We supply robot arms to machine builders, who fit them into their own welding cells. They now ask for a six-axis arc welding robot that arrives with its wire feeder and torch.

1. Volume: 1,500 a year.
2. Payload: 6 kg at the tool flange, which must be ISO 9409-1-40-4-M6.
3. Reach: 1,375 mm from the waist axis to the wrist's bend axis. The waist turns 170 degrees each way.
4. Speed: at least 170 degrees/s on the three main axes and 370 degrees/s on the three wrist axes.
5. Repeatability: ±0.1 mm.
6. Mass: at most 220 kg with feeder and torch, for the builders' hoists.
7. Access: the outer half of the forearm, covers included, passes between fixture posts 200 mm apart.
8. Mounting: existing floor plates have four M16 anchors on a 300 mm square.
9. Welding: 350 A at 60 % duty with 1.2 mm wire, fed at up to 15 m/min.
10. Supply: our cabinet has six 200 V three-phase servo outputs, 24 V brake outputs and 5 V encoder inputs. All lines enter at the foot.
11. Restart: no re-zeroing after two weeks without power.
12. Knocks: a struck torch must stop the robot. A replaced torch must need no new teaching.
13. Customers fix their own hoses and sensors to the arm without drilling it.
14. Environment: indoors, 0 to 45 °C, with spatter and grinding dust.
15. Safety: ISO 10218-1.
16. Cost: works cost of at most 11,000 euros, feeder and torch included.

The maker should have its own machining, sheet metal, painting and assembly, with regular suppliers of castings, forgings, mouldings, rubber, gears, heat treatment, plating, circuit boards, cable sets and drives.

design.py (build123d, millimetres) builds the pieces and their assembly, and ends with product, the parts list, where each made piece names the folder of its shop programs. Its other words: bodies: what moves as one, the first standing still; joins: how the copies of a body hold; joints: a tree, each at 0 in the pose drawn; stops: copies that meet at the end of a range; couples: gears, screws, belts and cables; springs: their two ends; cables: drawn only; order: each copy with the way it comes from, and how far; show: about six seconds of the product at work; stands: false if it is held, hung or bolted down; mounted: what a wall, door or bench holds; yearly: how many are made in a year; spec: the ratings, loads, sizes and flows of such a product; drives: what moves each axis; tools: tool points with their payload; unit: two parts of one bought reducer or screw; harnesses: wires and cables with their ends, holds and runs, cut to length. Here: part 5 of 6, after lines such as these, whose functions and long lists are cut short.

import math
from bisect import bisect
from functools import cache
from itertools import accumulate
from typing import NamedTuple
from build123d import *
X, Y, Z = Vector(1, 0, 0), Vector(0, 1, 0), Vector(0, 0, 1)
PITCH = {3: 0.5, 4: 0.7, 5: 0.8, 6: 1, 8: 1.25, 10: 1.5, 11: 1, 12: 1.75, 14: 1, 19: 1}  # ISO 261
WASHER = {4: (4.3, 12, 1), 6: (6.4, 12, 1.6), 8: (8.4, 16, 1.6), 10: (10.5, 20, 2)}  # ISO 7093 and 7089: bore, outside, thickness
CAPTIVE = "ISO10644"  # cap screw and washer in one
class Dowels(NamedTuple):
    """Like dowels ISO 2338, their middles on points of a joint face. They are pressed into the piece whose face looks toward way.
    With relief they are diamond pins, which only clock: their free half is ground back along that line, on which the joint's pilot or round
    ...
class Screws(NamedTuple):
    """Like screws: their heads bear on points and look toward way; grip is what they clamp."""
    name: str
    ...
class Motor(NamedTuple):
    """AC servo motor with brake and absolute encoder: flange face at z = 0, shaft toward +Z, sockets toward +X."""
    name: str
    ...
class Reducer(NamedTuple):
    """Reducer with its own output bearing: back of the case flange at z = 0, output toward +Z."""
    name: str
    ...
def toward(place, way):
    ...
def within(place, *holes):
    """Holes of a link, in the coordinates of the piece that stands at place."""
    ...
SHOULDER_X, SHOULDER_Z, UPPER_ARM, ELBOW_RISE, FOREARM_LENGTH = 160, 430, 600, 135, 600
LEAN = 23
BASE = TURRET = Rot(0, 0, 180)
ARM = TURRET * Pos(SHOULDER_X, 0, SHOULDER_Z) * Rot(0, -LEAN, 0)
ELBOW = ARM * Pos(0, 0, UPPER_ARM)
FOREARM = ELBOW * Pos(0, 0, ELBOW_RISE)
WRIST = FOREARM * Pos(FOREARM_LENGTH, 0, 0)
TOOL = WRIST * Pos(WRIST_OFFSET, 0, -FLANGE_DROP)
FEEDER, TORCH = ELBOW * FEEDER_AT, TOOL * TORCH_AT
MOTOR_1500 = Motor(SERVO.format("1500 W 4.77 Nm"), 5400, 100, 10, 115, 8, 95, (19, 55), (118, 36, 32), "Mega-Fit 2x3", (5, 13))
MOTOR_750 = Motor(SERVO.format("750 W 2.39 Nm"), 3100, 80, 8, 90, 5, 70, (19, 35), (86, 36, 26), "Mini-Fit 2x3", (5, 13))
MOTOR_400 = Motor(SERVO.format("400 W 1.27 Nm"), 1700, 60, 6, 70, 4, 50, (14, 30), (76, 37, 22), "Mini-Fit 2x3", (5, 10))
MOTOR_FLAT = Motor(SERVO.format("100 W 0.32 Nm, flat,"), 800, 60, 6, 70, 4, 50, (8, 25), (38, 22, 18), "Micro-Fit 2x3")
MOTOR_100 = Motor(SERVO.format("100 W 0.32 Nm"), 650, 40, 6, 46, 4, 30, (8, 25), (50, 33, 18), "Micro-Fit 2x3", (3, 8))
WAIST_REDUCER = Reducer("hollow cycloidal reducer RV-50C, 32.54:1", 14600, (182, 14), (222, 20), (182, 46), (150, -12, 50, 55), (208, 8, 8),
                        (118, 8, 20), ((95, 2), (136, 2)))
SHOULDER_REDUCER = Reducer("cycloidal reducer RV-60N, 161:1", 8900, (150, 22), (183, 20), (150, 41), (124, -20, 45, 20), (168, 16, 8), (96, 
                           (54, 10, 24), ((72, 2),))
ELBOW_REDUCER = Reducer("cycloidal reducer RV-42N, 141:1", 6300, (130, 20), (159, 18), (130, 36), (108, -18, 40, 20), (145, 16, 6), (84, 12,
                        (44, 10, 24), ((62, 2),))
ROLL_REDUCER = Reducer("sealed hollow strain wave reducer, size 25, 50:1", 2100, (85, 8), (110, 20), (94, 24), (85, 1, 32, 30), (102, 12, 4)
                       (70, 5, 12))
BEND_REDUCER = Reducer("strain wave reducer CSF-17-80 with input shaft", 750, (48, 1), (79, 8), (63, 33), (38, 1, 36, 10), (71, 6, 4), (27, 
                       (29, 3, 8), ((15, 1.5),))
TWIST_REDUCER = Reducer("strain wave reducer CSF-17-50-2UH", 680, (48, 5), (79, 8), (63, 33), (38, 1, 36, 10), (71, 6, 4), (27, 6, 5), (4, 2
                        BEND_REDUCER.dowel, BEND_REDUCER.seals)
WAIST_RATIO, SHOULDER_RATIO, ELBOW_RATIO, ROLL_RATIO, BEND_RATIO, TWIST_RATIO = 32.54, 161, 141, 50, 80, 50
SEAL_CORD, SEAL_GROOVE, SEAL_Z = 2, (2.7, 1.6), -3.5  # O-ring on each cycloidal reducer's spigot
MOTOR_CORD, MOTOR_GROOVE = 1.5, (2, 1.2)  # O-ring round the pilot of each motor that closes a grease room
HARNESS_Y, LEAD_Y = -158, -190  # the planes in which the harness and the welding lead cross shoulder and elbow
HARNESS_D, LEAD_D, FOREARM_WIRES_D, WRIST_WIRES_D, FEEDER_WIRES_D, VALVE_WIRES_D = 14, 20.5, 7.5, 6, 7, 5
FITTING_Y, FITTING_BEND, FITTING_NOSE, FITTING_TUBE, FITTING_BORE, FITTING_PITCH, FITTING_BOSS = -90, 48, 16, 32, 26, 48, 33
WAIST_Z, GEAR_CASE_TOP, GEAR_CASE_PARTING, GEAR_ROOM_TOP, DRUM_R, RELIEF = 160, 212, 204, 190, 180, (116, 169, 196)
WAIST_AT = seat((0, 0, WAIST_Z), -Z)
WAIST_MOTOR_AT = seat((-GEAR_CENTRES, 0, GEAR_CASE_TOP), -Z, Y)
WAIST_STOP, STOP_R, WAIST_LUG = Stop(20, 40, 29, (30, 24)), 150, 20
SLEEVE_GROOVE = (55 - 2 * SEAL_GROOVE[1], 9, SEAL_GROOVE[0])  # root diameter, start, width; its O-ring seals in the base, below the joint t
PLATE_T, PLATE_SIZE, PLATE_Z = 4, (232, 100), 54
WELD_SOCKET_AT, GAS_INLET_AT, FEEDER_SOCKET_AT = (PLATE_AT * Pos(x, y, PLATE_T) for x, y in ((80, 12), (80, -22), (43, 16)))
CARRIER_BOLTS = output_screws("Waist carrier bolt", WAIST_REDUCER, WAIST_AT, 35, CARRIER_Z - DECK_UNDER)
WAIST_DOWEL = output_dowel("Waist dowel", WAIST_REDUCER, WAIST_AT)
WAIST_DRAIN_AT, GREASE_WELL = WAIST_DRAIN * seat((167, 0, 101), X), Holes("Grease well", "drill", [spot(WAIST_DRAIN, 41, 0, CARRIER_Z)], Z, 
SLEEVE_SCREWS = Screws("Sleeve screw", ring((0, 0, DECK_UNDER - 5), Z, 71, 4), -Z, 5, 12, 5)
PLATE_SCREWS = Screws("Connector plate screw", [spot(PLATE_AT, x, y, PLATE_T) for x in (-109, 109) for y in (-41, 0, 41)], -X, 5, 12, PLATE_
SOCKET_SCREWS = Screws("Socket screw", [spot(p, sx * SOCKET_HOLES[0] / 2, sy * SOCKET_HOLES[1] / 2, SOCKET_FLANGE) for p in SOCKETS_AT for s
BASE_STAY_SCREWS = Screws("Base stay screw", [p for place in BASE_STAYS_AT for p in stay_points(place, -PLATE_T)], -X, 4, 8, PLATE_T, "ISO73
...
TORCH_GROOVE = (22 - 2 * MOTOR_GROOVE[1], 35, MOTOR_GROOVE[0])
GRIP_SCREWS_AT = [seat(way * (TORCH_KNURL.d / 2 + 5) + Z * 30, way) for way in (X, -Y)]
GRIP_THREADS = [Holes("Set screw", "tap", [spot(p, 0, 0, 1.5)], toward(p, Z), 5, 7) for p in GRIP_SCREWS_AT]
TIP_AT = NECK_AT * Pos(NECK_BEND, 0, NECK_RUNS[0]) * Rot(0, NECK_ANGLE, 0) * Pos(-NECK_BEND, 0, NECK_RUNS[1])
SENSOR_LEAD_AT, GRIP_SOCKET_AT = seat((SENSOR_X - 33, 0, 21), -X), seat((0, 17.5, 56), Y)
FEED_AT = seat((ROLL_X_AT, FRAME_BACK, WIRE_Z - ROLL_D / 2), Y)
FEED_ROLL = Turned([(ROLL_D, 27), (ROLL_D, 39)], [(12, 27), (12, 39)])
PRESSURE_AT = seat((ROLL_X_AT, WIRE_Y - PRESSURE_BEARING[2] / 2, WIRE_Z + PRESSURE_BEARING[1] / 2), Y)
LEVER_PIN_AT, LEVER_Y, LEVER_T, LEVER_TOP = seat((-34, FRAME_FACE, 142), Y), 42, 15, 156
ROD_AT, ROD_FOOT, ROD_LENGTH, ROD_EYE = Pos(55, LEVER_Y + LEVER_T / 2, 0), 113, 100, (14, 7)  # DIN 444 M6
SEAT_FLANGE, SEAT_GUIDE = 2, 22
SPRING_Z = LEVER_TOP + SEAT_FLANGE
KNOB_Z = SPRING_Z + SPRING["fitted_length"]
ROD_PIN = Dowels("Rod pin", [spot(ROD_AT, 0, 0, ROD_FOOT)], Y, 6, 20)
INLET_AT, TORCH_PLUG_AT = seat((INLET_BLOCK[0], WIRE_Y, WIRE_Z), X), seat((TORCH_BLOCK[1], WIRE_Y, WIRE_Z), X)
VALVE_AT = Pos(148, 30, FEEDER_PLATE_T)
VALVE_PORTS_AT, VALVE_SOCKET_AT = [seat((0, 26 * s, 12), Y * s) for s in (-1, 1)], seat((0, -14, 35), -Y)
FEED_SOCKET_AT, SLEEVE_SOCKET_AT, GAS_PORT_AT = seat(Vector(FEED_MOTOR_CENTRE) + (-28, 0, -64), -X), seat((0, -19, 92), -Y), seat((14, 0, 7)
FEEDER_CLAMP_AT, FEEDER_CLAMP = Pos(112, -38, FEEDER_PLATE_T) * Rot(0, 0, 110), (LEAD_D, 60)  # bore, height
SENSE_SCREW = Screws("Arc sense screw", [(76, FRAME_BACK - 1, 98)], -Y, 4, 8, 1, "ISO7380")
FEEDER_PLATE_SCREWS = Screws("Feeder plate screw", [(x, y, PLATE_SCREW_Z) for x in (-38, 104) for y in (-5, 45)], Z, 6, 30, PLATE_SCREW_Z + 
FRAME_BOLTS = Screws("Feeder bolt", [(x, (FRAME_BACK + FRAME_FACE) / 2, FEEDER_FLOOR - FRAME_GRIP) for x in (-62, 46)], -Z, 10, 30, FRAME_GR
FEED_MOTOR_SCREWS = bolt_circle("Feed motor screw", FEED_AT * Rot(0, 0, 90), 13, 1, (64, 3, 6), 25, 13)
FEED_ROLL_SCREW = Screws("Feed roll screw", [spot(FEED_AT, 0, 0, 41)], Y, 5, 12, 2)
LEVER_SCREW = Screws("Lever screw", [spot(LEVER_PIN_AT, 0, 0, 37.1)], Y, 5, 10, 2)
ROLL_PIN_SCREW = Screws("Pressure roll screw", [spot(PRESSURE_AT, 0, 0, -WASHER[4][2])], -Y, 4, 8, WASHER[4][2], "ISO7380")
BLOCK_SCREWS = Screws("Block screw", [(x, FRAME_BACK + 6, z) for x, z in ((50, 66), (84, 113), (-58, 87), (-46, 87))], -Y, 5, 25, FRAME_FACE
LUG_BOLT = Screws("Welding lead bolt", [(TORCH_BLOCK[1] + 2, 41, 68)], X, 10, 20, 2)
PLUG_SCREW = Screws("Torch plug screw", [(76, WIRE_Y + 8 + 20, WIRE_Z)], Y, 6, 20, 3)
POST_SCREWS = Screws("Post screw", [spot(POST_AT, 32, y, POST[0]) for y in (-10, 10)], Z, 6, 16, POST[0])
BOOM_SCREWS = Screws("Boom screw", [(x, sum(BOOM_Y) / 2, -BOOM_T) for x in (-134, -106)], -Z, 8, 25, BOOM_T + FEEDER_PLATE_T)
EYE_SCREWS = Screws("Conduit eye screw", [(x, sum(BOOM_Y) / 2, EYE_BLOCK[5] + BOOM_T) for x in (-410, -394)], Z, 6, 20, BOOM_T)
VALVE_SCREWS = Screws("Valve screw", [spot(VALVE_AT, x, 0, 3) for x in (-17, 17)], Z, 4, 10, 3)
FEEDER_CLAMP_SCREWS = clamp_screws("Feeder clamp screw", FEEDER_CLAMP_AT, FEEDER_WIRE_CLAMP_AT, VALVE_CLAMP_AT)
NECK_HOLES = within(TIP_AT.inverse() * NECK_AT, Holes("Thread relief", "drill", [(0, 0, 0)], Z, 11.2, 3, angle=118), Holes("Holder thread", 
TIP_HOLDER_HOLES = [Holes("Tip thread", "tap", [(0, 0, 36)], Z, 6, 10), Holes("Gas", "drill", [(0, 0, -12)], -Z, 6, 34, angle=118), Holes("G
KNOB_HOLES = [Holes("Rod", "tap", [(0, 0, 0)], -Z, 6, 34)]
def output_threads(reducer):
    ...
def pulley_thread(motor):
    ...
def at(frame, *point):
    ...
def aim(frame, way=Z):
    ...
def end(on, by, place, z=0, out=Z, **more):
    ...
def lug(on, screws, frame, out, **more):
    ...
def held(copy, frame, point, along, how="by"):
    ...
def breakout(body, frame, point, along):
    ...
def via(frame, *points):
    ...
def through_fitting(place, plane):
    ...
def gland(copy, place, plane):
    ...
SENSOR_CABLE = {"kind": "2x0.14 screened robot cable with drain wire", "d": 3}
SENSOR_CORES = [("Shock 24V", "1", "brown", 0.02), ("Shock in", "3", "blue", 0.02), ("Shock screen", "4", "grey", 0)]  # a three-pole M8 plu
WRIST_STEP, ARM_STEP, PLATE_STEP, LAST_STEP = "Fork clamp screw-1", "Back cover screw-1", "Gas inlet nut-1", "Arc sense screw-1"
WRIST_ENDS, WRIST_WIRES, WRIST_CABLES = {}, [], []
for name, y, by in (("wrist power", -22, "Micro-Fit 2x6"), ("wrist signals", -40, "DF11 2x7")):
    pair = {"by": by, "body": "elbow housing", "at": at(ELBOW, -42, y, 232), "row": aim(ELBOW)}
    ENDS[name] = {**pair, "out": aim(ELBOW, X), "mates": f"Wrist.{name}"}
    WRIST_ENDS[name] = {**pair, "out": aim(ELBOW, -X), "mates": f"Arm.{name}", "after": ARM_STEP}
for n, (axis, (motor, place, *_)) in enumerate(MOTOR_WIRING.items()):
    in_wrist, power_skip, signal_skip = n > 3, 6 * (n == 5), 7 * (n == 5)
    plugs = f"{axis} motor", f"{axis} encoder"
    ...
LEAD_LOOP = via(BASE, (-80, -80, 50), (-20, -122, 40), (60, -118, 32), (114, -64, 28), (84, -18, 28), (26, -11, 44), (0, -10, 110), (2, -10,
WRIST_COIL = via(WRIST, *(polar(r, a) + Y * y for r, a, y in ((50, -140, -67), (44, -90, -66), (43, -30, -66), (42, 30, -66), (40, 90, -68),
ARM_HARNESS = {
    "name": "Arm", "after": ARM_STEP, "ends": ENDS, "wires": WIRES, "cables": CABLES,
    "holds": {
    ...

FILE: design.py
# It goes into the open fork with its split grommet round it; its finished plugs later pass the pivot's bore.
WRIST_HARNESS = {
    "name": "Wrist", "after": "Forearm grommet-1", "ends": WRIST_ENDS, "wires": WRIST_WIRES, "cables": WRIST_CABLES,
    "holds": {
        "elbow tie": {**held("Short stay-2", ELBOW, (-14, 0, ELBOW_RISE + 1.5), X, "tie"), "after": ARM_STEP},
        "forearm grommet": held("Forearm grommet-1", FOREARM, (FORK_WALL_X - 5, 0, 0), X),
        "fork clamp": held("Small clamp-1", FOREARM * FORK_CLAMP_AT, (0, 0, FORK_CLAMP_RISE), X),
        "wrist tie": {**held("Twist encoder-1", WRIST, (44.5, 0, 19), Z, "tie"), "after": WRIST_STEP}},
    "runs": [
        ["wrist power", 160, *via(ELBOW, (-70, 6, 186)), "elbow tie"], ["wrist signals", 165, *via(ELBOW, (-70, -32, 182)), "elbow tie"],
        ["elbow tie", 385, *via(FOREARM, (100, 0, 0), (180, 0, 0)), "forearm grommet"],
        ["forearm grommet", 75, "Bend motor"], ["forearm grommet", 80, "Bend encoder"],
        {"via": ["forearm grommet", 204, *via(FOREARM, (392, -26, 0), (432, -46, 0), (468, -66, 0)), "fork clamp", 500, *WRIST_COIL, "wrist tie"], "cover": "braid"},
        ["wrist tie", 80, *via(WRIST, (66, 7, 43)), "Twist motor"], ["wrist tie", 75, *via(WRIST, (66, -7, 43)), "Twist encoder"]]}
WELDING_LEAD = {
    "name": "Welding lead", "after": ARM_STEP,
    "ends": {"socket": end("Welding socket", "screw", BASE * WELD_SOCKET_AT, -20, -Z, amps=400, mm2=95, after=PLATE_STEP), "inlet": end("Gas inlet", "fitting", BASE * GAS_INLET_AT, -16, -Z, after=PLATE_STEP),
             "lug": lug("Welding lead bolt", LUG_BOLT, FEEDER, -Y, after=LAST_STEP), "valve": end("Gas valve", "fitting", FEEDER * VALVE_AT * VALVE_PORTS_AT[0], after=LAST_STEP)},
    "holds": {"base tie": {**held("Short stay-3", BASE, (-134, -58, 57), X, "tie"), "after": PLATE_STEP}, "turret tie": held("Long stay-1", TURRET, (26, -11, 432), Z, "tie"),
              "gland": gland("Lead fitting-1", TURRET * LEAD_OUT_AT, LEAD_Y),
              **{f"arm clamp {k}": held(f"Lead clamp-{k}", ARM * place, (0, 0, ARM_OUTER - LEAD_Y), X) for k, place in enumerate(LEAD_CLAMPS_AT, 1)},
              "elbow tie": held("Harness fitting-2", ELBOW * HARNESS_IN_AT, (FITTING_BEND + 6, 0, FITTING_Y - HARNESS_Y + 28), X, "tie"),
              "at feeder": breakout("elbow housing", FEEDER, (132, -135, -10), (0, 0.6, 1)), "feeder clamp": held("Feeder clamp-1", FEEDER * FEEDER_CLAMP_AT, (0, 0, FEEDER_CLAMP[1]), X)},
    "runs": [["socket", 86, "base tie"], ["inlet", 94, "base tie"],
             {"via": ["base tie", 880, *LEAD_LOOP, "turret tie"], "cover": "braid"},
             {"via": ["turret tie", 525, *via(TURRET, (58, 6, 480), (88, 18, 430), (72, 24, 340), (56, -8, 290)), *through_fitting(TURRET * LEAD_OUT_AT, LEAD_Y), "gland",
                      500, *via(TURRET, (135, LEAD_Y - 40, 460)), "arm clamp 1", 162, "arm clamp 2", 500, *via(ELBOW, (-20, LEAD_Y - 50, 5)), "elbow tie",
                      260, "at feeder"], "cover": "sleeve"},
             ["at feeder", 137, "feeder clamp", 70, "lug"], ["at feeder", 150, "valve"]],
    "wires": [["Weld +", "socket.1", "lug.1", "16 mm2 silicone black", 68]] * 4,  # four thin cores bend and twist better than one; a 70 mm2 ferrule and lug gather them
    "cables": [{"kind": "PU hose 6x4", "d": 6, "from": "inlet", "to": "valve"}]}
GAS_LINK = {
    "name": "Gas link",
    "ends": {"valve": end("Gas valve", "fitting", FEEDER * VALVE_AT * VALVE_PORTS_AT[1]), "torch": end("Torch cable plug", "fitting", FEEDER * TORCH_PLUG_AT * GAS_PORT_AT)},
    "runs": [["valve", 150, *via(FEEDER, (126, 98, 58)), "torch"]], "cables": [{"kind": "PU hose 6x4", "d": 6, "from": "valve", "to": "torch"}]}
SENSOR_LEAD = {
    "name": "Shock sensor lead",
    "ends": {"sensor": end("Shock sensor", "lead", TORCH * SENSOR_LEAD_AT), "grip": end("Torch cable grip", "M8 3", TORCH * GRIP_SOCKET_AT)},
    "runs": [["sensor", 240, *via(TORCH, (-112, 8, 10), (-106, 36, -14), (-55, 72, 14)), "grip"]],
    "cables": [{**SENSOR_CABLE, "from": "sensor", "to": "grip", "cores": [[net, str(k), *rest] for k, (net, *rest) in enumerate(SENSOR_CORES, 1)]}]}
HARNESSES = [ARM_HARNESS, WRIST_HARNESS, WELDING_LEAD, GAS_LINK, SENSOR_LEAD]


# ================================================================ the product
WHITE, DARK = "#dcdedf", "#2b2e31"
IRON, CAST_ALU, ALU, SHEET_ALU, STEEL, BRASS, ACETAL = "ductile iron", "aluminium A356", "aluminium 6061-T6", "aluminium 5052-H32", "mild steel S235", "brass C360", "acetal (POM)"
MADE = [
    (IRON, f"{DARK} paint", ["Base", "Gear case", "Turret"]),
    (CAST_ALU, f"{WHITE} paint", ["Upper arm", "Elbow housing", "Forearm tube", "Fork", "Wrist body"]),
    ("ABS V0", f"{DARK} plastic", ["Shoulder dome", "Turret cover", "Battery cover"]),
    ("ABS V0", f"{WHITE} plastic", ["Elbow dome", "Arm cover", "Fork cover", "Wrist cap"]),
    ("alloy steel 42CrMo4", "steel", ["Centre gear", "Waist pinion"]),
    ("case-hardening steel 16MnCr5", "steel", ["Feed roll"]),
    ("steel C45", "blackened steel", ["Cable sleeve", "Stop post", "Elbow stop post", "Wrist pivot", "Tool flange"]),
    ("alloy steel 42CrMo4", "blackened steel", ["Waist stop post"]),
    ("stainless steel 303", "stainless steel", ["Lever pin", "Pressure roll pin", "Spring seat"]),
    (ALU, "aluminium", ["Roll pulley", "Bend pulley", "Flange hub", "Tool plate", "Holder arm", "Torch clamp", "Feeder frame", "Pressure lever", "Inlet block"]),
    (ALU, f"{WHITE} paint", ["Twist adapter", "Wrist nose"]),
    (SHEET_ALU, f"{WHITE} paint", ["Feeder table", "Feeder wedge", "Feeder plate", "Elbow back cover"]),
    (STEEL, f"{DARK} paint", ["Connector plate"]),
    ("structural steel S355", f"{DARK} paint", ["Battery bracket"]),
    ("structural steel S355", "zinc steel", ["Conduit boom"]),
    (STEEL, f"{WHITE} paint", ["Lifting block"]),
    (STEEL, "zinc steel", ["Base floor", "Short stay", "Long stay", "Roll motor bracket", "Roll motor plate", "Bend motor plate", "Conduit post"]),
    (BRASS, "brass", ["Torch body", "Tip holder", "Torch block", "Inlet guide"]),
    ("copper", "copper", ["Torch neck"]),
    ("copper", "nickel", ["Gas nozzle"]),
    ("phenolic laminate", "black plastic", ["Torch insulator"]),
    ("phenolic laminate", "#d8d4c4 plastic", ["Feeder insulator"]),  # a pale glass-cloth grade
    (ACETAL, "black plastic", ["Pressure knob", "Wire guard"]),
    (ACETAL, "#d8d4c4 plastic", ["Conduit eye"]),
    ("spring steel", "steel", ["Pressure spring"]),
    ("FR4", "green", ["Battery board"])]
SCREWS, DOWELS = ([s for s in list(globals().values()) if isinstance(s, kind)] for kind in (Screws, Dowels))
DOWELS += [*HOLDER_DOWELS, *SENSOR_TOP_DOWELS, *SENSOR_FOOT_DOWELS]


class Drive(NamedTuple):
    """An axis: the links it joins, its place and way, its range from the pose drawn, and its ratings in N m and degrees a second."""
    name: str
    on: str
    moves: str
    frame: Location
    way: Vector
    travel: tuple
    motor: Motor
    reducer: Reducer
    ratio: float
    rated: int
    peak: int
    speed: int


# Rated torque is the motor's times the whole ratio times 0.8. The sealed roll reducer first takes up to 1 N m of the 2.06 at its input, which leaves 42 N m.
# Each range is the axis's own; the controller also keeps torch and feeder off the turret
# (from the pose drawn, the elbow between 65 down and 135 up).
DRIVES = [
    Drive("Waist", "base", "turret", TURRET * Pos(0, 0, WAIST_Z), Z, (-170, 170), MOTOR_750, WAIST_REDUCER, WAIST_RATIO, 310, 930, 170),
    Drive("Shoulder", "turret", "upper arm", ARM * Pos(0, BARREL_RIGHT, 0), Y, (LEAN - 90, LEAN + 155), MOTOR_1500, SHOULDER_REDUCER, SHOULDER_RATIO, 600, 1500, 190),
    Drive("Elbow", "upper arm", "elbow housing", ELBOW * Pos(0, ELBOW_RIGHT, 0), -Y, (-85, 180), MOTOR_750, ELBOW_REDUCER, -ELBOW_RATIO, 270, 800, 190),
    Drive("Roll", "elbow housing", "forearm", FOREARM * Pos(ROLL_X, 0, 0), X, (-180, 180), MOTOR_400, ROLL_REDUCER, -ROLL_RATIO, 31, 90, 370),
    Drive("Bend", "forearm", "wrist", WRIST, -Y, (-60, 180), MOTOR_FLAT, BEND_REDUCER, -BEND_RATIO, 22, 43, 375),
    Drive("Twist", "wrist", "flange", WRIST * TWIST_AT, Z, (-400, 400), MOTOR_100, TWIST_REDUCER, -TWIST_RATIO, 12.8, 34, 600)]
GEARED = {"Waist": TURRET * WAIST_MOTOR_AT, "Roll": ELBOW * ROLL_MOTOR_AT, "Bend": FOREARM * BEND_MOTOR_AT}  # motors beside their axis


def female(*tables):
    return [{"male": False, "d": h.d, "pitch": PITCH[h.d], "from": list(Vector(p)), "to": list(Vector(p) - h.way * h.depth)} for h in tables for p in h.points]


def thread(male, d, z0, z1, pitch=None):
    return [{"male": male, "d": d, "pitch": pitch or PITCH[d], "from": [0, 0, z0], "to": [0, 0, z1]}]


def bought(name, material, finish, grams, threads=None):
    return {"bought": name, "material": material, "finish": finish, "grams": round(grams, 1), **({"threads": threads} if threads else {})}


def diamond_pin(d, length):
    return {"bought": f"diamond locating pin {d}x{length}, hardened and ground, shank p6", "material": "steel", "finish": "steel"}


def drive_pieces(d):
    m, r, end = d.motor, d.reducer, d.motor.shaft[1]
    case, bearings = (0.4, 0.08) if "cycloidal" in r.name else (0.45, 0.03) if "hollow" in r.name else (0.72, 0.02)
    shaft = 0.03 if r in (SHOULDER_REDUCER, ELBOW_REDUCER) else 0.06
    output = 1 - case - bearings - shaft
    return {f"{d.name} stator": bought(m.name, "steel", "black paint", 0.56 * m.grams),
            f"{d.name} rotor": bought(m.name, "steel", "steel", 0.22 * m.grams, m.thread and thread(False, m.thread[0], end, end - m.thread[1])),
            f"{d.name} brake": bought(m.name, "steel", "dark grey paint", 0.18 * m.grams),
            f"{d.name} encoder": bought(m.name, "PBT-GF30", "#a3221c plastic", 0.04 * m.grams),
            f"{d.name} reducer case": bought(r.name, "steel", "blackened steel", case * r.grams),
            f"{d.name} reducer output": bought(r.name, "steel", "steel", output * r.grams, female(output_threads(r))),
            f"{d.name} reducer input": bought(r.name, "steel", "steel", shaft * r.grams, r is WAIST_REDUCER and female(*within(WAIST_AT, GEAR_SCREWS.tapped()))),
            f"{d.name} main bearing": bought(r.name, "steel", "steel", bearings * r.grams / len(r.bearings[1:]))}


TORCH_CABLE, SHOCK_SENSOR = "MIG torch cable 350 A with sealed liner, gas way and two control cores", "torch shock sensor 24 V, normally closed"
FEED_MOTOR = "wire feed gear motor 24 V 65 W with encoder, its flange and shaft insulated"
BOUGHT = {
    **{name: piece for d in DRIVES for name, piece in drive_pieces(d).items()},
    **{s.name: {"bought": f"{s.standard} M{s.d}x{s.length}"} for s in SCREWS if s.standard != CAPTIVE},
    **{s.name: bought(f"socket cap screw M{s.d}x{s.length} 10.9 with captive hardened washer, ISO 10644", "steel", "blackened steel", grams, thread(True, s.d, -WASHER[s.d][2], -s.length))
       for s, grams in ((SHOULDER_OUTPUT_BOLTS, 40), (ELBOW_OUTPUT_BOLTS, 22), (ROLL_PLATE_SCREWS, 6.5))},
    **{f"{d.name} O-ring": {"bought": f"ORING {d.reducer.back[0] - 2 * SEAL_GROOVE[1]:g}x{SEAL_CORD}", "material": "rubber NBR"} for d in DRIVES[:3]},
    **{f"{d.name} motor O-ring": {"bought": f"ORING {d.motor.pilot}x{MOTOR_CORD}", "material": "rubber NBR"} for d in DRIVES[:3]},
    "Sleeve O-ring": {"bought": f"ORING {SLEEVE_GROOVE[0]:g}x{SEAL_CORD}", "material": "rubber NBR"},
    **{f"{d.name} {which} O-ring": {"bought": f"ORING {bore}x{cord}", "material": "rubber NBR"} for d in DRIVES for which, (bore, cord) in zip(("output", "outer"), d.reducer.seals)},
    **{name: {"bought": f"ORING {bore}x{MOTOR_CORD}", "material": "rubber NBR"} for name, bore in (("Twist O-ring", TWIST_REDUCER.back[0]), ("Twist motor O-ring", MOTOR_100.pilot))},
    "Torch O-ring": {"bought": f"ORING {TORCH_GROOVE[0]:g}x{MOTOR_CORD}", "material": "rubber FKM"},
    **{s.name: diamond_pin(s.d, s.length) if s.relief else {"bought": f"ISO2338 {s.d}x{s.length}"} for s in DOWELS},
    **{f"Gear bearing {which} ring": bought("deep groove ball bearing 61818, 90x115x13", "steel", "steel", grams) for which, grams in (("inner", 110), ("outer", 170))},
    "Drain plug": {"bought": "ISO4026 M12x12"}, "Hub plug": {"bought": "ISO4026 M10x10"}, "Grip set screw": {"bought": "ISO4026 M5x5"},
    "Tool dowel": diamond_pin(6, 14), "Standoff": {"bought": "STANDOFF M3x8"},
    "Grease plug": {"bought": "ISO4026 M6x6"}, "Vent plug": {"bought": "ISO4026 M10x10"}, "Pulley set screw": {"bought": "ISO4026 M4x6"}, "Nose set screw": {"bought": "ISO4026 M4x6"},
    "Wrist bearing inner ring": {"bought": "BEARING 6005"}, "Wrist bearing outer ring": {"bought": "BEARING 6005"},
    "Pressure roll inner ring": {"bought": "BEARING 6200"}, "Pressure roll outer ring": {"bought": "BEARING 6200"},
    "Pressure rod": bought(f"swing bolt DIN 444 B M6x{ROD_LENGTH}", "steel", "zinc steel", 27, thread(True, 6, ROD_LENGTH - 40, ROD_LENGTH)),
    "Feeder plate nut": {"bought": "ISO4032 M6"}, "Boom nut": {"bought": "ISO4032 M8"}, "Coupling lock nut": {"bought": "ISO4035 M12"},
    "Feeder plate washer": {"bought": "ISO7089 M6"}, "Feeder bolt washer": {"bought": "ISO7089 M10"},
    "Pressure roll washer": bought("large washer ISO 7093 4.3x12x1", "steel", "zinc steel", 0.8),
    "Wave washer": bought("bearing preload wave washer 41x46.5, 3 high when free", "spring steel", "blackened steel", 2),
    "Neck sleeve": bought("braided glass-fibre sleeve 16, 550 C", "fabric", "black fabric", 8),
    "Nozzle bush": bought("MIG nozzle insulator 350 A, glass-mica with brass threads M14x1 and M19x1, 500 C", "ceramic", "#d8d4c4 plastic", 16,
                          thread(True, *BUSH_THREAD) + thread(False, HOLDER_THREAD.d, 6, 18)),
    "Gas diffuser": bought("MIG gas diffuser 350 A, alumina", "ceramic", "white plastic", 4),
    "Arc sense fuse": bought("stud-mount fuse holder with a 5x20 ceramic fuse, 0.5 A 250 V", "PA6", "black plastic", 8),
    "Stop hatch plug": bought(f"rubber stopper {STOP_HATCH}", "rubber EPDM", "black rubber", 17),
    "Earth lock washer": bought("serrated lock washer DIN 6798 A 5.3", "steel", "zinc steel", 0.3),
    "Power socket": bought("heavy-duty bulkhead socket 10 B with levers, modular: 4 pins 40 A, 20 pins 16 A, leading earth, 500 V", "aluminium A380", "grey paint", 160),
    "Signal socket": bought("heavy-duty bulkhead socket 10 B with levers, 42 pins, 10 A 250 V", "aluminium A380", "grey paint", 160),
    "Welding socket": bought("insulated welding panel socket 70-95, 400 A", "brass", "black plastic", 110, thread(True, 24, 0, -20, 1.5)),
    "Welding socket nut": bought("lock nut M24x1.5", "PA6", "black plastic", 3, thread(False, 24, -PLATE_T, -PLATE_T - 5, 1.5)),
    "Feeder socket": bought("round panel socket M23, 16 pins, 8 A 160 V, M20x1.5", "brass", "nickel", 60, thread(True, 20, 0, -12, 1.5)),
    "Feeder socket nut": bought("lock nut M20x1.5", "brass", "nickel", 8, thread(False, 20, -PLATE_T, -PLATE_T - 5, 1.5)),
    "Gas inlet": bought("bulkhead push-in fitting 6 mm, M12x1", "brass", "nickel", 22, thread(True, 12, 0, -16, 1)),
    "Gas inlet nut": bought("lock nut M12x1", "brass", "nickel", 4, thread(False, 12, -PLATE_T, -PLATE_T - 5, 1)),
    "Feeder gland": bought("cable gland M16x1.5", "PA6", "black plastic", 8, thread(True, 16, 0, -9, 1.5)),
    "Feeder gland nut": bought("lock nut M16x1.5", "PA6", "black plastic", 1, thread(False, 16, -PLATE_T, -PLATE_T - 5, 1.5)),
    **{name: bought(f"urethane sleeve {s.d} x {s.sleeve[0]} x {s.sleeve[1]}, 95 Shore A", "TPU", "#b8862b plastic", grams)
       for name, s, grams in (("Waist buffer", WAIST_STOP, 11), ("Arm buffer", SHOULDER_STOP, 41), ("Elbow buffer", ELBOW_STOP, 73))},
    "Waist lip seal": bought("radial shaft seal DIN 3760 55x68x8", "rubber NBR", "black rubber", 20),
    "Pinion washer": bought("shaft end washer 5.3x25x2", "steel", "zinc steel", 7), "End washer": bought("shaft end washer 5.3x18x2", "steel", "zinc steel", 4),
    "Grease nipple": bought("grease nipple DIN 71412 A M6", "steel", "zinc steel", 3, thread(True, 6, 0, -5)),
    "Eye bolt": bought("eye bolt DIN 580 M12", "steel", "zinc steel", 180, thread(True, 12, 0, -20)),
    "Battery lead grommet": bought("grommet 9 x 16", "rubber EPDM", "black rubber", 3),
    "Fork plug": bought("blanking plug 84", "rubber EPDM", "grey rubber", 30),
    "Harness fitting": bought("flanged conduit elbow 90 degrees, size 32, with split gland", "PA6", "grey plastic", 50),
    "Lead fitting": bought("long flanged conduit elbow 90 degrees, size 32, with split gland", "PA6", "black plastic", 60),
    "Harness clamp": bought(f"cushioned cable clamp {HARNESS_D}", "PA6", "black plastic", 5),
    "Lead clamp": bought(f"stand-off cable clamp {LEAD_D}", "PA6", "grey plastic", 9),
    "Feeder clamp": bought(f"tall stand-off cable clamp {FEEDER_CLAMP[0]}", "PA6", "black plastic", 9),
    "Feeder wire clamp": bought(f"cushioned cable clamp {FEEDER_WIRES_D}", "PA6", "black plastic", 3),
    "Forearm grommet": bought(f"split grommet {FOREARM_WIRES_D} x {WIRE_WAY}", "rubber EPDM", "black rubber", 32),
    "Valve wire clamp": bought(f"cushioned cable clamp {VALVE_WIRES_D}", "PA6", "black plastic", 3),
    "Small clamp": bought(f"cushioned cable clamp {WRIST_WIRES_D}", "PA6", "black plastic", 3),
    "Motor pulley": bought("flanged timing pulley HTD 5M, 24 teeth, bore 8", "aluminium", "aluminium", 38, female(pulley_thread(MOTOR_FLAT))),
    "Roll motor pulley": bought("flanged timing pulley HTD 5M, 24 teeth, bore 14 with keyway", "aluminium", "aluminium", 38, female(pulley_thread(MOTOR_400))),
    "Roll belt": bought("timing belt HTD 325-5M-9", "rubber CR", "black rubber", 12), "Bend belt": bought("timing belt HTD 460-5M-9", "rubber CR", "black rubber", 17),
    "Shock sensor": bought(SHOCK_SENSOR, "aluminium", "aluminium", 170, female(SENSOR_FOOT_SCREWS.tapped())),
    "Shock sensor head": bought(SHOCK_SENSOR, "steel", "black plastic", 140, female(SENSOR_TOP_SCREWS.tapped())),
    "Contact tip": bought("MIG contact tip M6 x 46 for 1.2 mm wire", "copper", "copper", 16, thread(True, 6, 36, 28)),
    "Torch cable grip": bought(f"torch end of the {TORCH_CABLE}", "brass", "black plastic", 260, thread(True, *CABLE_THREAD) + female(*GRIP_THREADS)),
    "Torch cable plug": bought(f"feeder end of the {TORCH_CABLE}", "brass", "brass", 150),
    "Torch cable sleeve": bought(f"feeder end of the {TORCH_CABLE}", "PA6", "#b3202c plastic", 220),
    "Conduit coupling": bought("wire conduit coupling M12", "brass", "nickel", 60, thread(True, 12, 0, -11)),

    "Feed motor": bought(FEED_MOTOR, "steel", "dark grey paint", 1900, female(*within(FEED_AT, FEED_MOTOR_SCREWS.tapped()))),
    "Feed motor shaft": bought(FEED_MOTOR, "steel", "steel", 150, thread(False, 5, FEED_ROLL.outside[-1][1], FEED_ROLL.outside[-1][1] - 13)),
    "Gas valve": bought("gas solenoid valve 24 V 5 W with 6 mm push-in ports", "brass", "light grey plastic", 130)}


def each(*items):
    """Copies by name: a piece's first or named copy, (piece, count), or all of a set of screws or dowels."""
    names = []
    for item in items:
        name, count = (item.name, len(item.points)) if isinstance(item, (Screws, Dowels)) else item if isinstance(item, tuple) else (item, 1)
        names += [name] if name[-1].isdigit() else [f"{name}-{k + 1}" for k in range(count)]
    return names


def motor_of(axis):
    return [f"{axis} stator", f"{axis} brake", f"{axis} encoder"]


def case_of(axis):
    return [f"{axis} reducer case", (f"{axis} main bearing", len(next(d for d in DRIVES if d.name == axis).reducer.bearings) - 1)]


def whole_motor(axis):
    return [*motor_of(axis), f"{axis} rotor"]


def whole_reducer(axis):
    return [*case_of(axis), f"{axis} reducer output"] + [f"{axis} reducer input"] * (axis in GEARED)


def put(frame, way, travel, *items):
    return {"put": [n for item in items for n in ([item] if item[0] == "@" else each(item))], "from": aim(frame, way), "travel": travel}


def start(*items):
    return {"put": each(*items)}


def screw(frame, *sets, past=0):
    return [put(frame, s.way, s.length + 2 + past, s) for s in sets]


def pin(frame, dowels, *more):
    return put(frame, dowels.way, dowels.length + 4, dowels, *more)


def laid_on(item):
    """O-rings are stretched over their seats and belts laid round their pulleys; "wound" is the nearest word"""
    return {"put": each(item), "in_place": "wound"}


def group(name, frame, way, travel, *steps):
    return [{"group": name, "steps": list(steps)}, put(frame, way, travel, f"@{name}")]


def sealed_reducer(axis, frame, way, *more):
    return group(f"{axis.lower()} reducer", frame, way, 60, start(*whole_reducer(axis)), laid_on(f"{axis} O-ring"), *more)


def sealed_motor(axis, frame, way, travel, *more):
    return group(f"{axis.lower()} motor", frame, way, travel, start(*whole_motor(axis)), laid_on(f"{axis} motor O-ring"), *more)


def drawn_on(axis, frame, bolt):
    """The reducer's loose input goes onto the motor's shaft before the motor is fitted."""
    return [put(frame, bolt.way, 60, f"{axis} reducer input"), *screw(frame, bolt)]


def put_by(frame, steps, *items):
    return {"put": each(*items), "path": [list(toward(frame, step)) for step in steps]}


ORDER = [
    start("Base"), pin(BASE, WAIST_DOWEL), put(BASE, Z, 50, "Waist stop post"), put(BASE, Z, 30, "Waist buffer"), put(BASE * WAIST_DRAIN_AT, Z, 14, "Drain plug"),
    put(BASE, Z, 10, "Waist output O-ring", "Waist outer O-ring"),
    *group("turret", BASE, Z, 80,
           start("Gear case"), put(TURRET, Z, 30, "Waist lip seal", TURRET_DOWELS), put(TURRET, X, 14, "Vent plug"), put(TURRET, -X, 10, "Grease nipple-1"),
           *sealed_reducer("Waist", TURRET, -Z, put(TURRET, Z, 20, "Centre gear"), *screw(TURRET, GEAR_SCREWS),
                           put(TURRET, Z, 20, "Gear bearing inner ring", "Gear bearing outer ring")), *screw(TURRET, WAIST_CASE_BOLTS),
           *sealed_motor("Waist", TURRET, Z, 50, put(TURRET, -Z, 35, "Waist pinion"), put(TURRET, -Z, 10, "Pinion washer"), *screw(TURRET, PINION_SCREW)),
           *screw(TURRET, WAIST_MOTOR_SCREWS, past=sum(MOTOR_750.lengths)), put(TURRET, Z, 20, "Long stay"), *screw(TURRET, TURRET_STAY_SCREWS),
           *group("turret casting", TURRET, Z, 250, start("Turret"), put(TURRET, -Y, 40, ("Stop post", 2))), *screw(TURRET, TURRET_BOLTS)),
    *screw(BASE, CARRIER_BOLTS),
    *group("sleeve", BASE, -Z, 230, start("Cable sleeve"), laid_on("Sleeve O-ring")), put(BASE, -Z, 10, "Earth lock washer"), *screw(BASE, SLEEVE_SCREWS, EARTH_SCREW),
    *sealed_reducer("Shoulder", TURRET, -Y), *screw(TURRET, SHOULDER_CASE_BOLTS),
    *sealed_motor("Shoulder", TURRET, Y, 190, *drawn_on("Shoulder", TURRET, SHOULDER_DRAW_BOLT)), *screw(TURRET, SHOULDER_MOTOR_SCREWS, past=sum(MOTOR_1500.lengths)),
    put(TURRET * SHOULDER_NIPPLE_AT, Z, 10, "Grease nipple-2"), put(TURRET, Z, 25, "Stop hatch plug"),
    put(TURRET, -Y, 40, ("Arm buffer", 2)), put(TURRET, -Y, 40, "Harness fitting-1", "Lead fitting"), *screw(TURRET, TURRET_FITTING_SCREWS),
    *group("upper arm", ARM, -Y, 170, start("Upper arm"), pin(ARM, SHOULDER_DOWEL), pin(ARM, ELBOW_DOWEL), put(ARM, Y, 10, "Shoulder output O-ring", "Elbow output O-ring")),
    put(ARM, -Y, 20, ("Grease plug", 2), "Earth lock washer-2"), *screw(ARM, SHOULDER_OUTPUT_BOLTS, ARM_SPARE_SCREWS, ARM_EARTH_SCREW),
    put(ARM, -Y, 20, ("Harness clamp", 2), ("Lead clamp", 2)), *screw(ARM, ARM_CLAMP_SCREWS),
    *group("elbow", ELBOW, Y, 140,
           start("Elbow housing"), put(ELBOW, -Y, 40, "Elbow stop post"), *sealed_reducer("Elbow", ELBOW, -Y), *screw(ELBOW, ELBOW_CASE_BOLTS),
           *sealed_motor("Elbow", ELBOW, Y, 180, *drawn_on("Elbow", ELBOW, ELBOW_DRAW_BOLT)), *screw(ELBOW, ELBOW_MOTOR_SCREWS, ELBOW_SPARE_SCREW, past=sum(MOTOR_750.lengths)),
           put(ELBOW * ELBOW_NIPPLE_AT, Z, 10, "Grease nipple-3"),
           put(ELBOW, -Y, 40, "Elbow buffer"), put(ELBOW, -Y, 40, "Harness fitting-2"), *screw(ELBOW, ELBOW_FITTING_SCREWS),
           *group("roll reducer", ELBOW, X, 80, start(*whole_reducer("Roll")), put(ELBOW, -X, 25, "Roll pulley"),
                  put(ELBOW * ROLL_BELT_AT, X, 10, "Pulley set screw-2"), put(ELBOW, X, 100, "Wire guard")),
           *screw(ELBOW, ROLL_CASE_SCREWS), put(ELBOW, Z, 120, "Roll motor bracket"), *screw(ELBOW, ROLL_BRACKET_SCREWS),
           {"group": "roll motor", "steps": [start(*whole_motor("Roll")), put(ELBOW, X, 35, "Roll motor plate"), *screw(ELBOW, ROLL_MOTOR_SCREWS, past=sum(MOTOR_400.lengths)),
                                             put(ELBOW, X, 25, "Roll motor pulley"), put(ELBOW * ROLL_MOTOR_AT, X, 10, "Pulley set screw-1")]},
           {"put": ["@roll motor"], "path": [list(toward(ELBOW, step)) for step in (X * -34, Z * 120)]},
           laid_on("Roll belt"), *screw(ELBOW, ROLL_PLATE_SCREWS)),
    *screw(ARM, ELBOW_OUTPUT_BOLTS),
    *group("forearm tube", FOREARM, X, 30, start("Forearm tube"), pin(FOREARM, ROLL_DOWEL), pin(FOREARM, FORK_DOWEL)),
    put(FOREARM, X, 170, ROLL_OUTPUT_SCREWS), *screw(FOREARM, TUBE_SPARE_SCREWS),
    put(FOREARM, X, 20, "Fork"), put(FOREARM, X, 160, FORK_SCREWS), put(FOREARM, X, 160, "Forearm grommet"), put(FOREARM, X, 20, "Fork plug"),
    *group("wrist", WRIST, X, 120,
           start("Wrist body"), pin(WRIST, BEND_DOWEL), put(WRIST, Y, 25, "Bend output O-ring"),
           *group("twist motor", WRIST, -Z, 120, start("Twist adapter"), put(WRIST, Z, 10, "Twist motor O-ring"), put(WRIST, Z, 30, *whole_motor("Twist")),
                  *screw(WRIST, TWIST_MOTOR_SCREWS, past=sum(MOTOR_100.lengths)), *drawn_on("Twist", WRIST, TWIST_DRAW_BOLT)),
           *sealed_reducer("Twist", WRIST, -Z), *screw(WRIST, TWIST_CASE_SCREWS),
           put(WRIST, -Z, 90, "Wrist nose"),  # before the hub, whose rim it cannot pass
           *(put(WRIST * place, Z, 8, f"Nose set screw-{k + 1}") for k, place in enumerate(NOSE_SCREWS_AT)),
           *group("hub", WRIST, -Z, 45, start("Flange hub"), pin(WRIST, TWIST_DOWEL), put(WRIST, Z, 10, "Twist output O-ring"), put(WRIST, -Z, 40, "Hub plug"), pin(WRIST, FLANGE_DOWEL)),
           put(WRIST, -Z, 50, TWIST_OUTPUT_SCREWS),
           put(WRIST, -Z, 20, "Tool flange"), *screw(WRIST, FLANGE_SCREWS)),
    put(FOREARM, Y, 50, *whole_reducer("Bend")), *screw(FOREARM, BEND_CASE_SCREWS), put(WRIST, -Y, 100, BEND_OUTPUT_SCREWS),
    put(WRIST, -Y, 40, "Wave washer"),
    *group("pivot", FOREARM, -Y, 40, start("Wrist pivot"), put(FOREARM, Y, 20, "Wrist bearing inner ring", "Wrist bearing outer ring")), *screw(FOREARM, PIVOT_SCREWS),
    *group("bend motor", FOREARM, Y, 100, start(*whole_motor("Bend")), put(FOREARM, Y, 30, "Bend motor plate"), *screw(FOREARM, BEND_MOTOR_SCREWS, past=sum(MOTOR_FLAT.lengths)),
           put(FOREARM, Y, 25, "Motor pulley"), put(FOREARM * BEND_MOTOR_AT, X, 10, "Pulley set screw-3")),
    put(FOREARM, Y, 25, "Bend pulley"), put(FOREARM * BEND_BELT_AT, X, 10, "Pulley set screw-4"), laid_on("Bend belt"), *screw(FOREARM, BEND_PLATE_SCREWS),
    put(FOREARM, -Y, 20, "Small clamp-1"), *screw(FOREARM, FORK_CLAMP_SCREWS),
    *group("battery bracket", TURRET, Z, 20, start("Battery bracket"), put(TURRET, -Y, 12, ("Standoff", 4))), *screw(TURRET, BATTERY_FOOT_SCREWS),
    put(TURRET, Z, 20, "Battery lead grommet"), put(TURRET, Y, 20, "Battery board"), *screw(TURRET, BOARD_SCREWS),
    *group("back cover", ELBOW, -X, 140, start("Elbow back cover"), put(ELBOW, X, 20, "Short stay-2"), *screw(ELBOW, ELBOW_STAY_SCREWS),
           put(ELBOW, -X, 15, "Feeder gland"), put(ELBOW, X, 15, "Feeder gland nut")),
    *screw(ELBOW, BACK_COVER_SCREWS),
    # The sockets are wired and the looms tied to their stays with the plate still outside the base.
    *group("connector plate", BASE, -X, 140,
           start("Connector plate"), put(BASE, X, 20, "Short stay-1", "Short stay-3"), *screw(BASE, BASE_STAY_SCREWS),
           put(BASE, -X, 30, "Power socket", "Signal socket", "Feeder socket", "Welding socket", "Gas inlet"), *screw(BASE, SOCKET_SCREWS),
           put(BASE, X, 25, "Feeder socket nut", "Welding socket nut", "Gas inlet nut")),
    *screw(BASE, PLATE_SCREWS), put(BASE, -Z, 20, "Base floor"), *screw(BASE, FLOOR_SCREWS),
    put(TURRET, Z, 20, "Lifting block"), *screw(TURRET, LIFT_SCREWS, past=20), put(TURRET, Z, 25, ("Eye bolt", 2)),
    put(TURRET, -X, 30, "Turret cover"), put(TURRET, Y, 110, "Shoulder dome"), put_by(TURRET, (Y * 23, Z * 110), "Battery cover"),
    *screw(TURRET, HATCH_SCREWS, SHOULDER_DOME_SCREWS, BATTERY_COVER_SCREWS),
    put(ARM, -Y, 50, "Arm cover"), *screw(ARM, ARM_COVER_SCREWS), put(ELBOW, Y, 70, "Elbow dome"), *screw(ELBOW, ELBOW_DOME_SCREWS),
    put(FOREARM, Y, 30, "Fork cover-1"), put(FOREARM, -Y, 30, "Fork cover-2"), *screw(FOREARM, LEFT_COVER_SCREWS, RIGHT_COVER_SCREWS),
    put(WRIST, Z, 20, "Wrist cap"), *screw(WRIST, WRIST_CAP_SCREWS),
    *group("table", ELBOW, Z, 70, start("Feeder table"), put(ELBOW, Z, 20, "Feeder wedge")), *screw(ELBOW, TABLE_SCREWS),
    *group("feeder plate", FEEDER, Z, 20, start("Feeder plate"), put(FEEDER, -Z, 20, "Conduit boom"), *screw(FEEDER, BOOM_SCREWS), put(FEEDER, Z, 15, ("Boom nut", 2)),
           put(FEEDER, -Z, 20, "Conduit eye"), put(FEEDER, Z, 20, "Gas valve", "Feeder clamp", "Feeder wire clamp", "Valve wire clamp-1"), *screw(FEEDER, EYE_SCREWS, VALVE_SCREWS, FEEDER_CLAMP_SCREWS)),
    *group("feeder", FEEDER, Z, 60,
           start("Feeder frame"), put(FEEDER, Y, 25, "Lever pin", "Torch block", "Inlet block"), *screw(FEEDER, BLOCK_SCREWS), put(FEEDER, -X, 60, "Inlet guide"),
           put(FEEDER, -Z, 20, "Feeder insulator"), put(FEEDER, -Z, 25, ("Feeder bolt washer", 2)), *screw(FEEDER, FRAME_BOLTS, past=16),
           put(FEEDER, Z, 20, "Conduit post"), *screw(FEEDER, POST_SCREWS), put(FEEDER, -X, 15, "Conduit coupling"), put(FEEDER, X, 15, "Coupling lock nut")),
    put(FEEDER, Z, 30, ("Feeder plate washer", 4)), *screw(FEEDER, FEEDER_PLATE_SCREWS, past=20),
    *(put_by(FEEDER, (Z * -13, way * 45, Y * 150), *(f"Feeder plate nut-{k}" for k in pair)) for pair, way in (((1, 2), -X), ((3, 4), X))),
    put(FEEDER, -Y, 45, "Feed motor", "Feed motor shaft"), *screw(FEEDER, FEED_MOTOR_SCREWS), put(FEEDER, Y, 20, "Feed roll"),
    *group("lever", FEEDER, Y, 40, start("Pressure lever"), put(FEEDER, -Y, 20, "Pressure roll pin"), put(FEEDER, -Y, 15, "Pressure roll inner ring", "Pressure roll outer ring"),
           put(FEEDER, -Y, 10, "Pressure roll washer"), *screw(FEEDER, ROLL_PIN_SCREW)),
    put(FEEDER, Y, 20, ("End washer", 2)), *screw(FEEDER, FEED_ROLL_SCREW, LEVER_SCREW),
    put_by(FEEDER, (Z * 16, X * 25), "Pressure rod"), pin(FEEDER, ROD_PIN), put(FEEDER, Z, 100, "Spring seat"), put(FEEDER, Z, 60, "Pressure spring"), put(FEEDER, Z, 35, "Pressure knob"),
    *group("holder", TOOL, -Z, 20, start("Holder arm"), pin(TOOL, *HOLDER_DOWELS), pin(TORCH, *SENSOR_TOP_DOWELS),
           put(TORCH, -Z, 20, "Shock sensor", "Shock sensor head"), *screw(TORCH, SENSOR_TOP_SCREWS),
           *group("clamp", TORCH, -Z, 20, start("Torch clamp"), pin(TORCH, *SENSOR_FOOT_DOWELS), pin(TORCH, TORCH_KEY)), *screw(TORCH, SENSOR_FOOT_SCREWS),
           put(TOOL, Z, 20, "Tool plate"), *screw(TOOL, HOLDER_SCREWS), put(TOOL, Z, 12, "Tool dowel")),
    *screw(TOOL, TOOL_SCREWS),
    *group("torch", TORCH, -Z, 50, start("Torch body"), put(TORCH, -Z, 30, "Torch neck"), put(TORCH * TIP_AT, Z, 15, "Tip holder"),
           {"put": each("Neck sleeve"), "along": "Torch neck-1"}, put(TORCH, Z, 105, "Torch insulator"), laid_on("Torch O-ring"),
           put(TORCH * TIP_AT, Z, 40, "Nozzle bush"), put(TORCH * TIP_AT, Z, 12, "Contact tip"), put(TORCH * TIP_AT, Z, 50, "Gas diffuser"), put(TORCH * TIP_AT, Z, 75, "Gas nozzle")),
    *screw(TORCH, CLAMP_SCREW), put(TORCH, Z, 20, "Torch cable grip"), *(put(TORCH * place, Z, 8, f"Grip set screw-{k}") for k, place in enumerate(GRIP_SCREWS_AT, 1)),
    put(FEEDER, X, 80, "Torch cable plug", "Torch cable sleeve"), put(FEEDER, -Y, 20, "Arc sense fuse"), *screw(FEEDER, PLUG_SCREW, LUG_BOLT, SENSE_SCREW)]

BODIES = {
    "base": each("Base", "Waist reducer output"),
    "turret": each("Turret", "Gear case", *case_of("Waist"), *motor_of("Waist"), *case_of("Shoulder"), *motor_of("Shoulder"), "Waist O-ring", "Shoulder O-ring", "Waist lip seal",
                   "Waist motor O-ring", "Shoulder motor O-ring", ("Stop post", 2), "Vent plug", "Stop hatch plug", "Gear bearing outer ring",
                   TURRET_DOWELS, "Long stay", "Turret cover", "Shoulder dome", "Lifting block", ("Eye bolt", 2), "Battery bracket", ("Standoff", 4), "Battery board", "Battery cover",
                   "Battery lead grommet", "Harness fitting-1", "Lead fitting", ("Arm buffer", 2), ("Grease nipple", 2),
                   WAIST_CASE_BOLTS, WAIST_MOTOR_SCREWS, TURRET_BOLTS, TURRET_STAY_SCREWS, HATCH_SCREWS, LIFT_SCREWS, BATTERY_FOOT_SCREWS, BOARD_SCREWS, BATTERY_COVER_SCREWS,
                   TURRET_FITTING_SCREWS, SHOULDER_CASE_BOLTS, SHOULDER_MOTOR_SCREWS, SHOULDER_DOME_SCREWS),
    "upper arm": each("Upper arm", "Shoulder reducer output", "Elbow reducer output", "Arm cover", ("Harness clamp", 2), ("Lead clamp", 2),
                      SHOULDER_OUTPUT_BOLTS, ELBOW_OUTPUT_BOLTS, ARM_COVER_SCREWS, ARM_CLAMP_SCREWS, ARM_SPARE_SCREWS, ARM_EARTH_SCREW, SHOULDER_DOWEL, ELBOW_DOWEL,
                      "Shoulder output O-ring", "Elbow output O-ring", ("Grease plug", 2), "Earth lock washer-2"),
    "elbow housing": each("Elbow housing", *case_of("Elbow"), *motor_of("Elbow"), *case_of("Roll"), *motor_of("Roll"), "Elbow O-ring", "Elbow dome", "Harness fitting-2", "Elbow buffer",
                          "Elbow motor O-ring", "Elbow stop post", "Grease nipple-3", "Elbow back cover", "Short stay-2", "Feeder gland", "Feeder gland nut", "Roll motor bracket", "Roll belt",
                          ELBOW_CASE_BOLTS, ELBOW_MOTOR_SCREWS, ELBOW_DOME_SCREWS, ELBOW_FITTING_SCREWS, BACK_COVER_SCREWS, ELBOW_STAY_SCREWS, ELBOW_SPARE_SCREW,
                          ROLL_CASE_SCREWS, ROLL_MOTOR_SCREWS, ROLL_BRACKET_SCREWS, ROLL_PLATE_SCREWS, "Roll motor plate", "Arc sense fuse",
                          "Feeder table", "Feeder wedge", "Feeder plate", ("Feeder plate nut", 4), "Feeder insulator", "Feeder frame", "Feed motor", "Lever pin", "End washer-2",
                          ("Feeder plate washer", 4), ("Feeder bolt washer", 2), ("Boom nut", 2), "Coupling lock nut", ROD_PIN, "Torch block", "Inlet block", "Inlet guide",
                          "Torch cable plug", "Torch cable sleeve", "Conduit post", "Conduit coupling", "Conduit boom", "Conduit eye", "Gas valve", "Feeder clamp", "Feeder wire clamp", "Valve wire clamp-1",
                          TABLE_SCREWS, FEEDER_PLATE_SCREWS, FRAME_BOLTS, FEED_MOTOR_SCREWS, LEVER_SCREW, BLOCK_SCREWS, LUG_BOLT, SENSE_SCREW, PLUG_SCREW, POST_SCREWS, BOOM_SCREWS, EYE_SCREWS,
                          VALVE_SCREWS, FEEDER_CLAMP_SCREWS),
    "forearm": each("Forearm tube", "Fork", "Roll reducer output", "Wire guard", "Forearm grommet", "Fork plug", ("Fork cover", 2), *case_of("Bend"), *motor_of("Bend"), "Bend motor plate", "Bend belt",
                    "Wrist pivot", "Wrist bearing inner ring", "Small clamp-1", ROLL_OUTPUT_SCREWS, FORK_SCREWS, BEND_CASE_SCREWS, BEND_MOTOR_SCREWS, BEND_PLATE_SCREWS, PIVOT_SCREWS,
                    FORK_CLAMP_SCREWS, LEFT_COVER_SCREWS, RIGHT_COVER_SCREWS, TUBE_SPARE_SCREWS, ROLL_DOWEL, FORK_DOWEL),
    "wrist": each("Wrist body", "Bend reducer output", "Wrist bearing outer ring", "Wave washer", "Wrist cap", *case_of("Twist"), *motor_of("Twist"), "Twist adapter", "Wrist nose", ("Nose set screw", 3),
                  BEND_OUTPUT_SCREWS, WRIST_CAP_SCREWS, TWIST_MOTOR_SCREWS, TWIST_CASE_SCREWS, BEND_DOWEL, "Bend output O-ring", "Twist O-ring", "Twist motor O-ring"),
    "flange": each("Tool flange", "Flange hub", "Twist reducer output", "Tool plate", "Tool dowel", "Holder arm", "Shock sensor", "Shock sensor head", "Torch clamp", "Torch insulator",
                   "Torch body", "Torch neck", "Neck sleeve", "Tip holder", "Contact tip", "Nozzle bush", "Gas diffuser", "Gas nozzle", "Torch cable grip", ("Grip set screw", 2), "Torch O-ring",
                   "Twist output O-ring", "Hub plug", TWIST_DOWEL, FLANGE_DOWEL, *HOLDER_DOWELS, *SENSOR_TOP_DOWELS, *SENSOR_FOOT_DOWELS, TORCH_KEY,
                   TWIST_OUTPUT_SCREWS, FLANGE_SCREWS, TOOL_SCREWS, HOLDER_SCREWS, SENSOR_TOP_SCREWS, SENSOR_FOOT_SCREWS, CLAMP_SCREW),
    "waist input": each("Waist reducer input", "Centre gear", "Gear bearing inner ring", GEAR_SCREWS),
    "waist rotor": each("Waist rotor", "Waist pinion", "Pinion washer", PINION_SCREW),
    "shoulder rotor": each("Shoulder rotor", "Shoulder reducer input", SHOULDER_DRAW_BOLT),
    "elbow rotor": each("Elbow rotor", "Elbow reducer input", ELBOW_DRAW_BOLT),
    "roll input": each("Roll reducer input", "Roll pulley", "Pulley set screw-2"),
    "roll rotor": each("Roll rotor", "Roll motor pulley", "Pulley set screw-1"),
    "bend input": each("Bend reducer input", "Bend pulley", "Pulley set screw-4"),
    "bend rotor": each("Bend rotor", "Motor pulley", "Pulley set screw-3"),
    "twist rotor": each("Twist rotor", "Twist reducer input", TWIST_DRAW_BOLT),
    "feed roll": each("Feed roll", "Feed motor shaft", "End washer-1", FEED_ROLL_SCREW),
    "lever": each("Pressure lever", "Pressure roll pin", "Pressure roll inner ring", "Pressure roll washer", ROLL_PIN_SCREW),
    "rod": each("Pressure rod", "Pressure spring"),
    "spring seat": each("Spring seat"),
    "knob": each("Pressure knob"),
    "pressure roll": each("Pressure roll outer ring")}


def hinge(name, on, point, axis, moves=None, **more):
    return {"name": name, "type": "hinge", "on": on, "moves": moves or name, "at": point, "axis": axis, **more}


def fast_shaft(d):
    return f"{d.name.lower()} {'input' if d.name in GEARED else 'rotor'}"


def drive_joints(d):
    name, axis, carrier = d.name.lower(), aim(d.frame, d.way), d.moves if d.name in ("Waist", "Elbow") else d.on
    joints = [hinge(name, d.on, at(d.frame), axis, d.moves, range=list(d.travel)), hinge(fast_shaft(d), carrier, at(d.frame), axis)]
    return joints + [hinge(f"{name} rotor", carrier, at(GEARED[d.name]), axis)] if d.name in GEARED else joints


MADE_THREADS = {"Tip holder": thread(True, *HOLDER_THREAD) + thread(True, *TAIL_THREAD) + female(TIP_HOLDER_HOLES[0]), "Torch neck": female(NECK_HOLES[1]),
                "Gas nozzle": thread(False, BUSH_THREAD.d, 20, 32), "Pressure knob": female(*KNOB_HOLES)}
# Anaerobic compound locks what turns with a shaft, and seals the threads that open into a grease room.
LOCKED = [("Vent plug", "Gear case"), (("Grease plug", 2), "Upper arm"), ("Drain plug", "Base"), ("Hub plug", "Flange hub"), (ELBOW_MOTOR_SCREWS, "Elbow housing"),
          (SHOULDER_DRAW_BOLT, "Shoulder rotor"), (ELBOW_DRAW_BOLT, "Elbow rotor"), (TWIST_DRAW_BOLT, "Twist rotor"), (("Grip set screw", 2), "Torch cable grip"),
          (CARRIER_BOLTS, "Waist reducer output"), (SHOULDER_OUTPUT_BOLTS, "Shoulder reducer output"), (ELBOW_OUTPUT_BOLTS, "Elbow reducer output"),
          (GEAR_SCREWS, "Waist reducer input"), (PINION_SCREW, "Waist rotor"), (("Nose set screw", 3), "Wrist nose"),
          *((f"Pulley set screw-{k}", pulley) for k, pulley in enumerate(("Roll motor pulley", "Roll pulley", "Motor pulley", "Bend pulley"), 1)),
          (ROLL_PIN_SCREW, "Pressure roll pin"), (LEVER_SCREW, "Lever pin"), (FEED_ROLL_SCREW, "Feed motor shaft")]
PRESSED = [("Waist stop post", "Base"), (("Stop post", 2), "Turret"), ("Elbow stop post", "Elbow housing"), (FORK_DOWEL, "Forearm tube"), (FLANGE_DOWEL, "Flange hub"),
           (WAIST_DOWEL, "Base"), (SHOULDER_DOWEL, "Upper arm"), (ELBOW_DOWEL, "Upper arm"), (ROLL_DOWEL, "Forearm tube"), (BEND_DOWEL, "Wrist body"), (TWIST_DOWEL, "Flange hub"),
           *((p, "Holder arm") for p in (*HOLDER_DOWELS, *SENSOR_TOP_DOWELS)), *((p, "Torch clamp") for p in (*SENSOR_FOOT_DOWELS, TORCH_KEY)),
           (ROD_PIN, "Torch block"), ("Gear bearing inner ring", "Centre gear")]
LEVER_LIFT, ROD_SWING, SEAT_LIFT, KNOB_TURNS = 205.5, 57, KNOB_Z - LEVER_TOP - SEAT_GUIDE, (-4, 6)  # the knob sets 0 to 360 N on the wire, 215 as drawn

product = {
    "name": "Six-axis arc welding robot, 6 kg, 1375 mm",
    "yearly": 1500,
    "pieces": {**{name: {"folder": name.lower().replace(" ", "_"), "material": material, "finish": finish, **({"threads": MADE_THREADS[name]} if name in MADE_THREADS else {})}
                  for material, finish, names in MADE for name in names}, **BOUGHT},
    "bodies": BODIES,
    "joins": [[*each(a, b), how] for a, b, how in [
        *((copy, host, "glue") for item, host in LOCKED for copy in each(item)), *((f"Arm buffer-{k}", f"Stop post-{k}", "glue") for k in (1, 2)),
        ("Waist buffer", "Waist stop post", "glue"), ("Elbow buffer", "Elbow stop post", "glue"), *((copy, host, "press") for item, host in PRESSED for copy in each(item)),
        *((f"Turret dowel-{k}", "Gear case", "press") for k in (1, 2)), *((f"Standoff-{k}", "Battery bracket", "press") for k in (1, 2, 3, 4)),
        ("Waist lip seal", "Gear case", "press"), ("Battery lead grommet", "Turret", "press"), ("Fork plug", "Fork", "snap"), ("Forearm grommet", "Fork", "press"),
        ("Stop hatch plug", "Turret", "press"), ("Wrist bearing inner ring", "Wrist pivot", "press"), ("Tool dowel", "Tool plate", "press"),
        ("Feeder wedge", "Feeder table", "weld"),  # TIG fillets
        ("Torch neck", "Torch body", "solder"),
        ("Neck sleeve", "Torch neck", "press"),  # drawn tight over it after brazing
        ("Torch insulator", "Torch body", "press"),  # over the knurl, down to the collar
        ("Torch clamp", "Torch insulator", "clamp"),
        ("Lever pin", "Feeder frame", "press"), ("Pressure roll pin", "Pressure lever", "press"), ("Pressure roll inner ring", "Pressure roll pin", "press"), ("Inlet guide", "Inlet block", "press")]],
    "joints": [*(joint for d in DRIVES for joint in drive_joints(d)),
               hinge("feed", "elbow housing", at(FEEDER * FEED_AT), aim(FEEDER, Y), "feed roll"),
               hinge("lever", "elbow housing", at(FEEDER * LEVER_PIN_AT, 0, 0, 27), aim(FEEDER, -Y), range=[0, LEVER_LIFT], after={"spring seat": SEAT_LIFT, "rod": ROD_SWING}),
               hinge("rod", "elbow housing", at(FEEDER * ROD_AT, 0, 0, ROD_FOOT), aim(FEEDER, Y), range=[0, ROD_SWING], after={"spring seat": SEAT_LIFT},
                     holds_by=each("Spring seat", "Pressure lever")),
               hinge("spring seat", "rod", at(FEEDER * ROD_AT, 0, 0, LEVER_TOP), aim(FEEDER), type="slide", range=[0, SEAT_LIFT]),
               hinge("pressure roll", "lever", at(FEEDER * PRESSURE_AT), aim(FEEDER, Y)),
               hinge("knob", "rod", at(FEEDER * ROD_AT, 0, 0, KNOB_Z), aim(FEEDER), type="screw", pitch=PITCH[6], range=[360 * n for n in KNOB_TURNS],
                     holds_by=each("Pressure spring", "Pressure knob"))],
    # The rolls are drawn touching, as they do without wire; the wire lifts the pressure roll by 0.27 and is what turns it
    "stops": [{"joint": "lever", "at": 0, "between": each("Pressure roll outer ring", "Feed roll")}, {"joint": "spring seat", "at": 0, "between": each("Spring seat", "Pressure lever")},
              {"joint": "lever", "at": LEVER_LIFT, "between": each("Pressure lever", "Inlet block")}, {"joint": "rod", "at": ROD_SWING, "between": each("Spring seat", "Torch block")},
              {"joint": "spring seat", "at": SEAT_LIFT, "between": each("Spring seat", "Pressure knob")}],

    "springs": [{"copy": "Pressure spring-1", "from": ["spring seat", at(FEEDER * ROD_AT, 0, 0, SPRING_Z)], "to": ["knob", at(FEEDER * ROD_AT, 0, 0, KNOB_Z)]}],
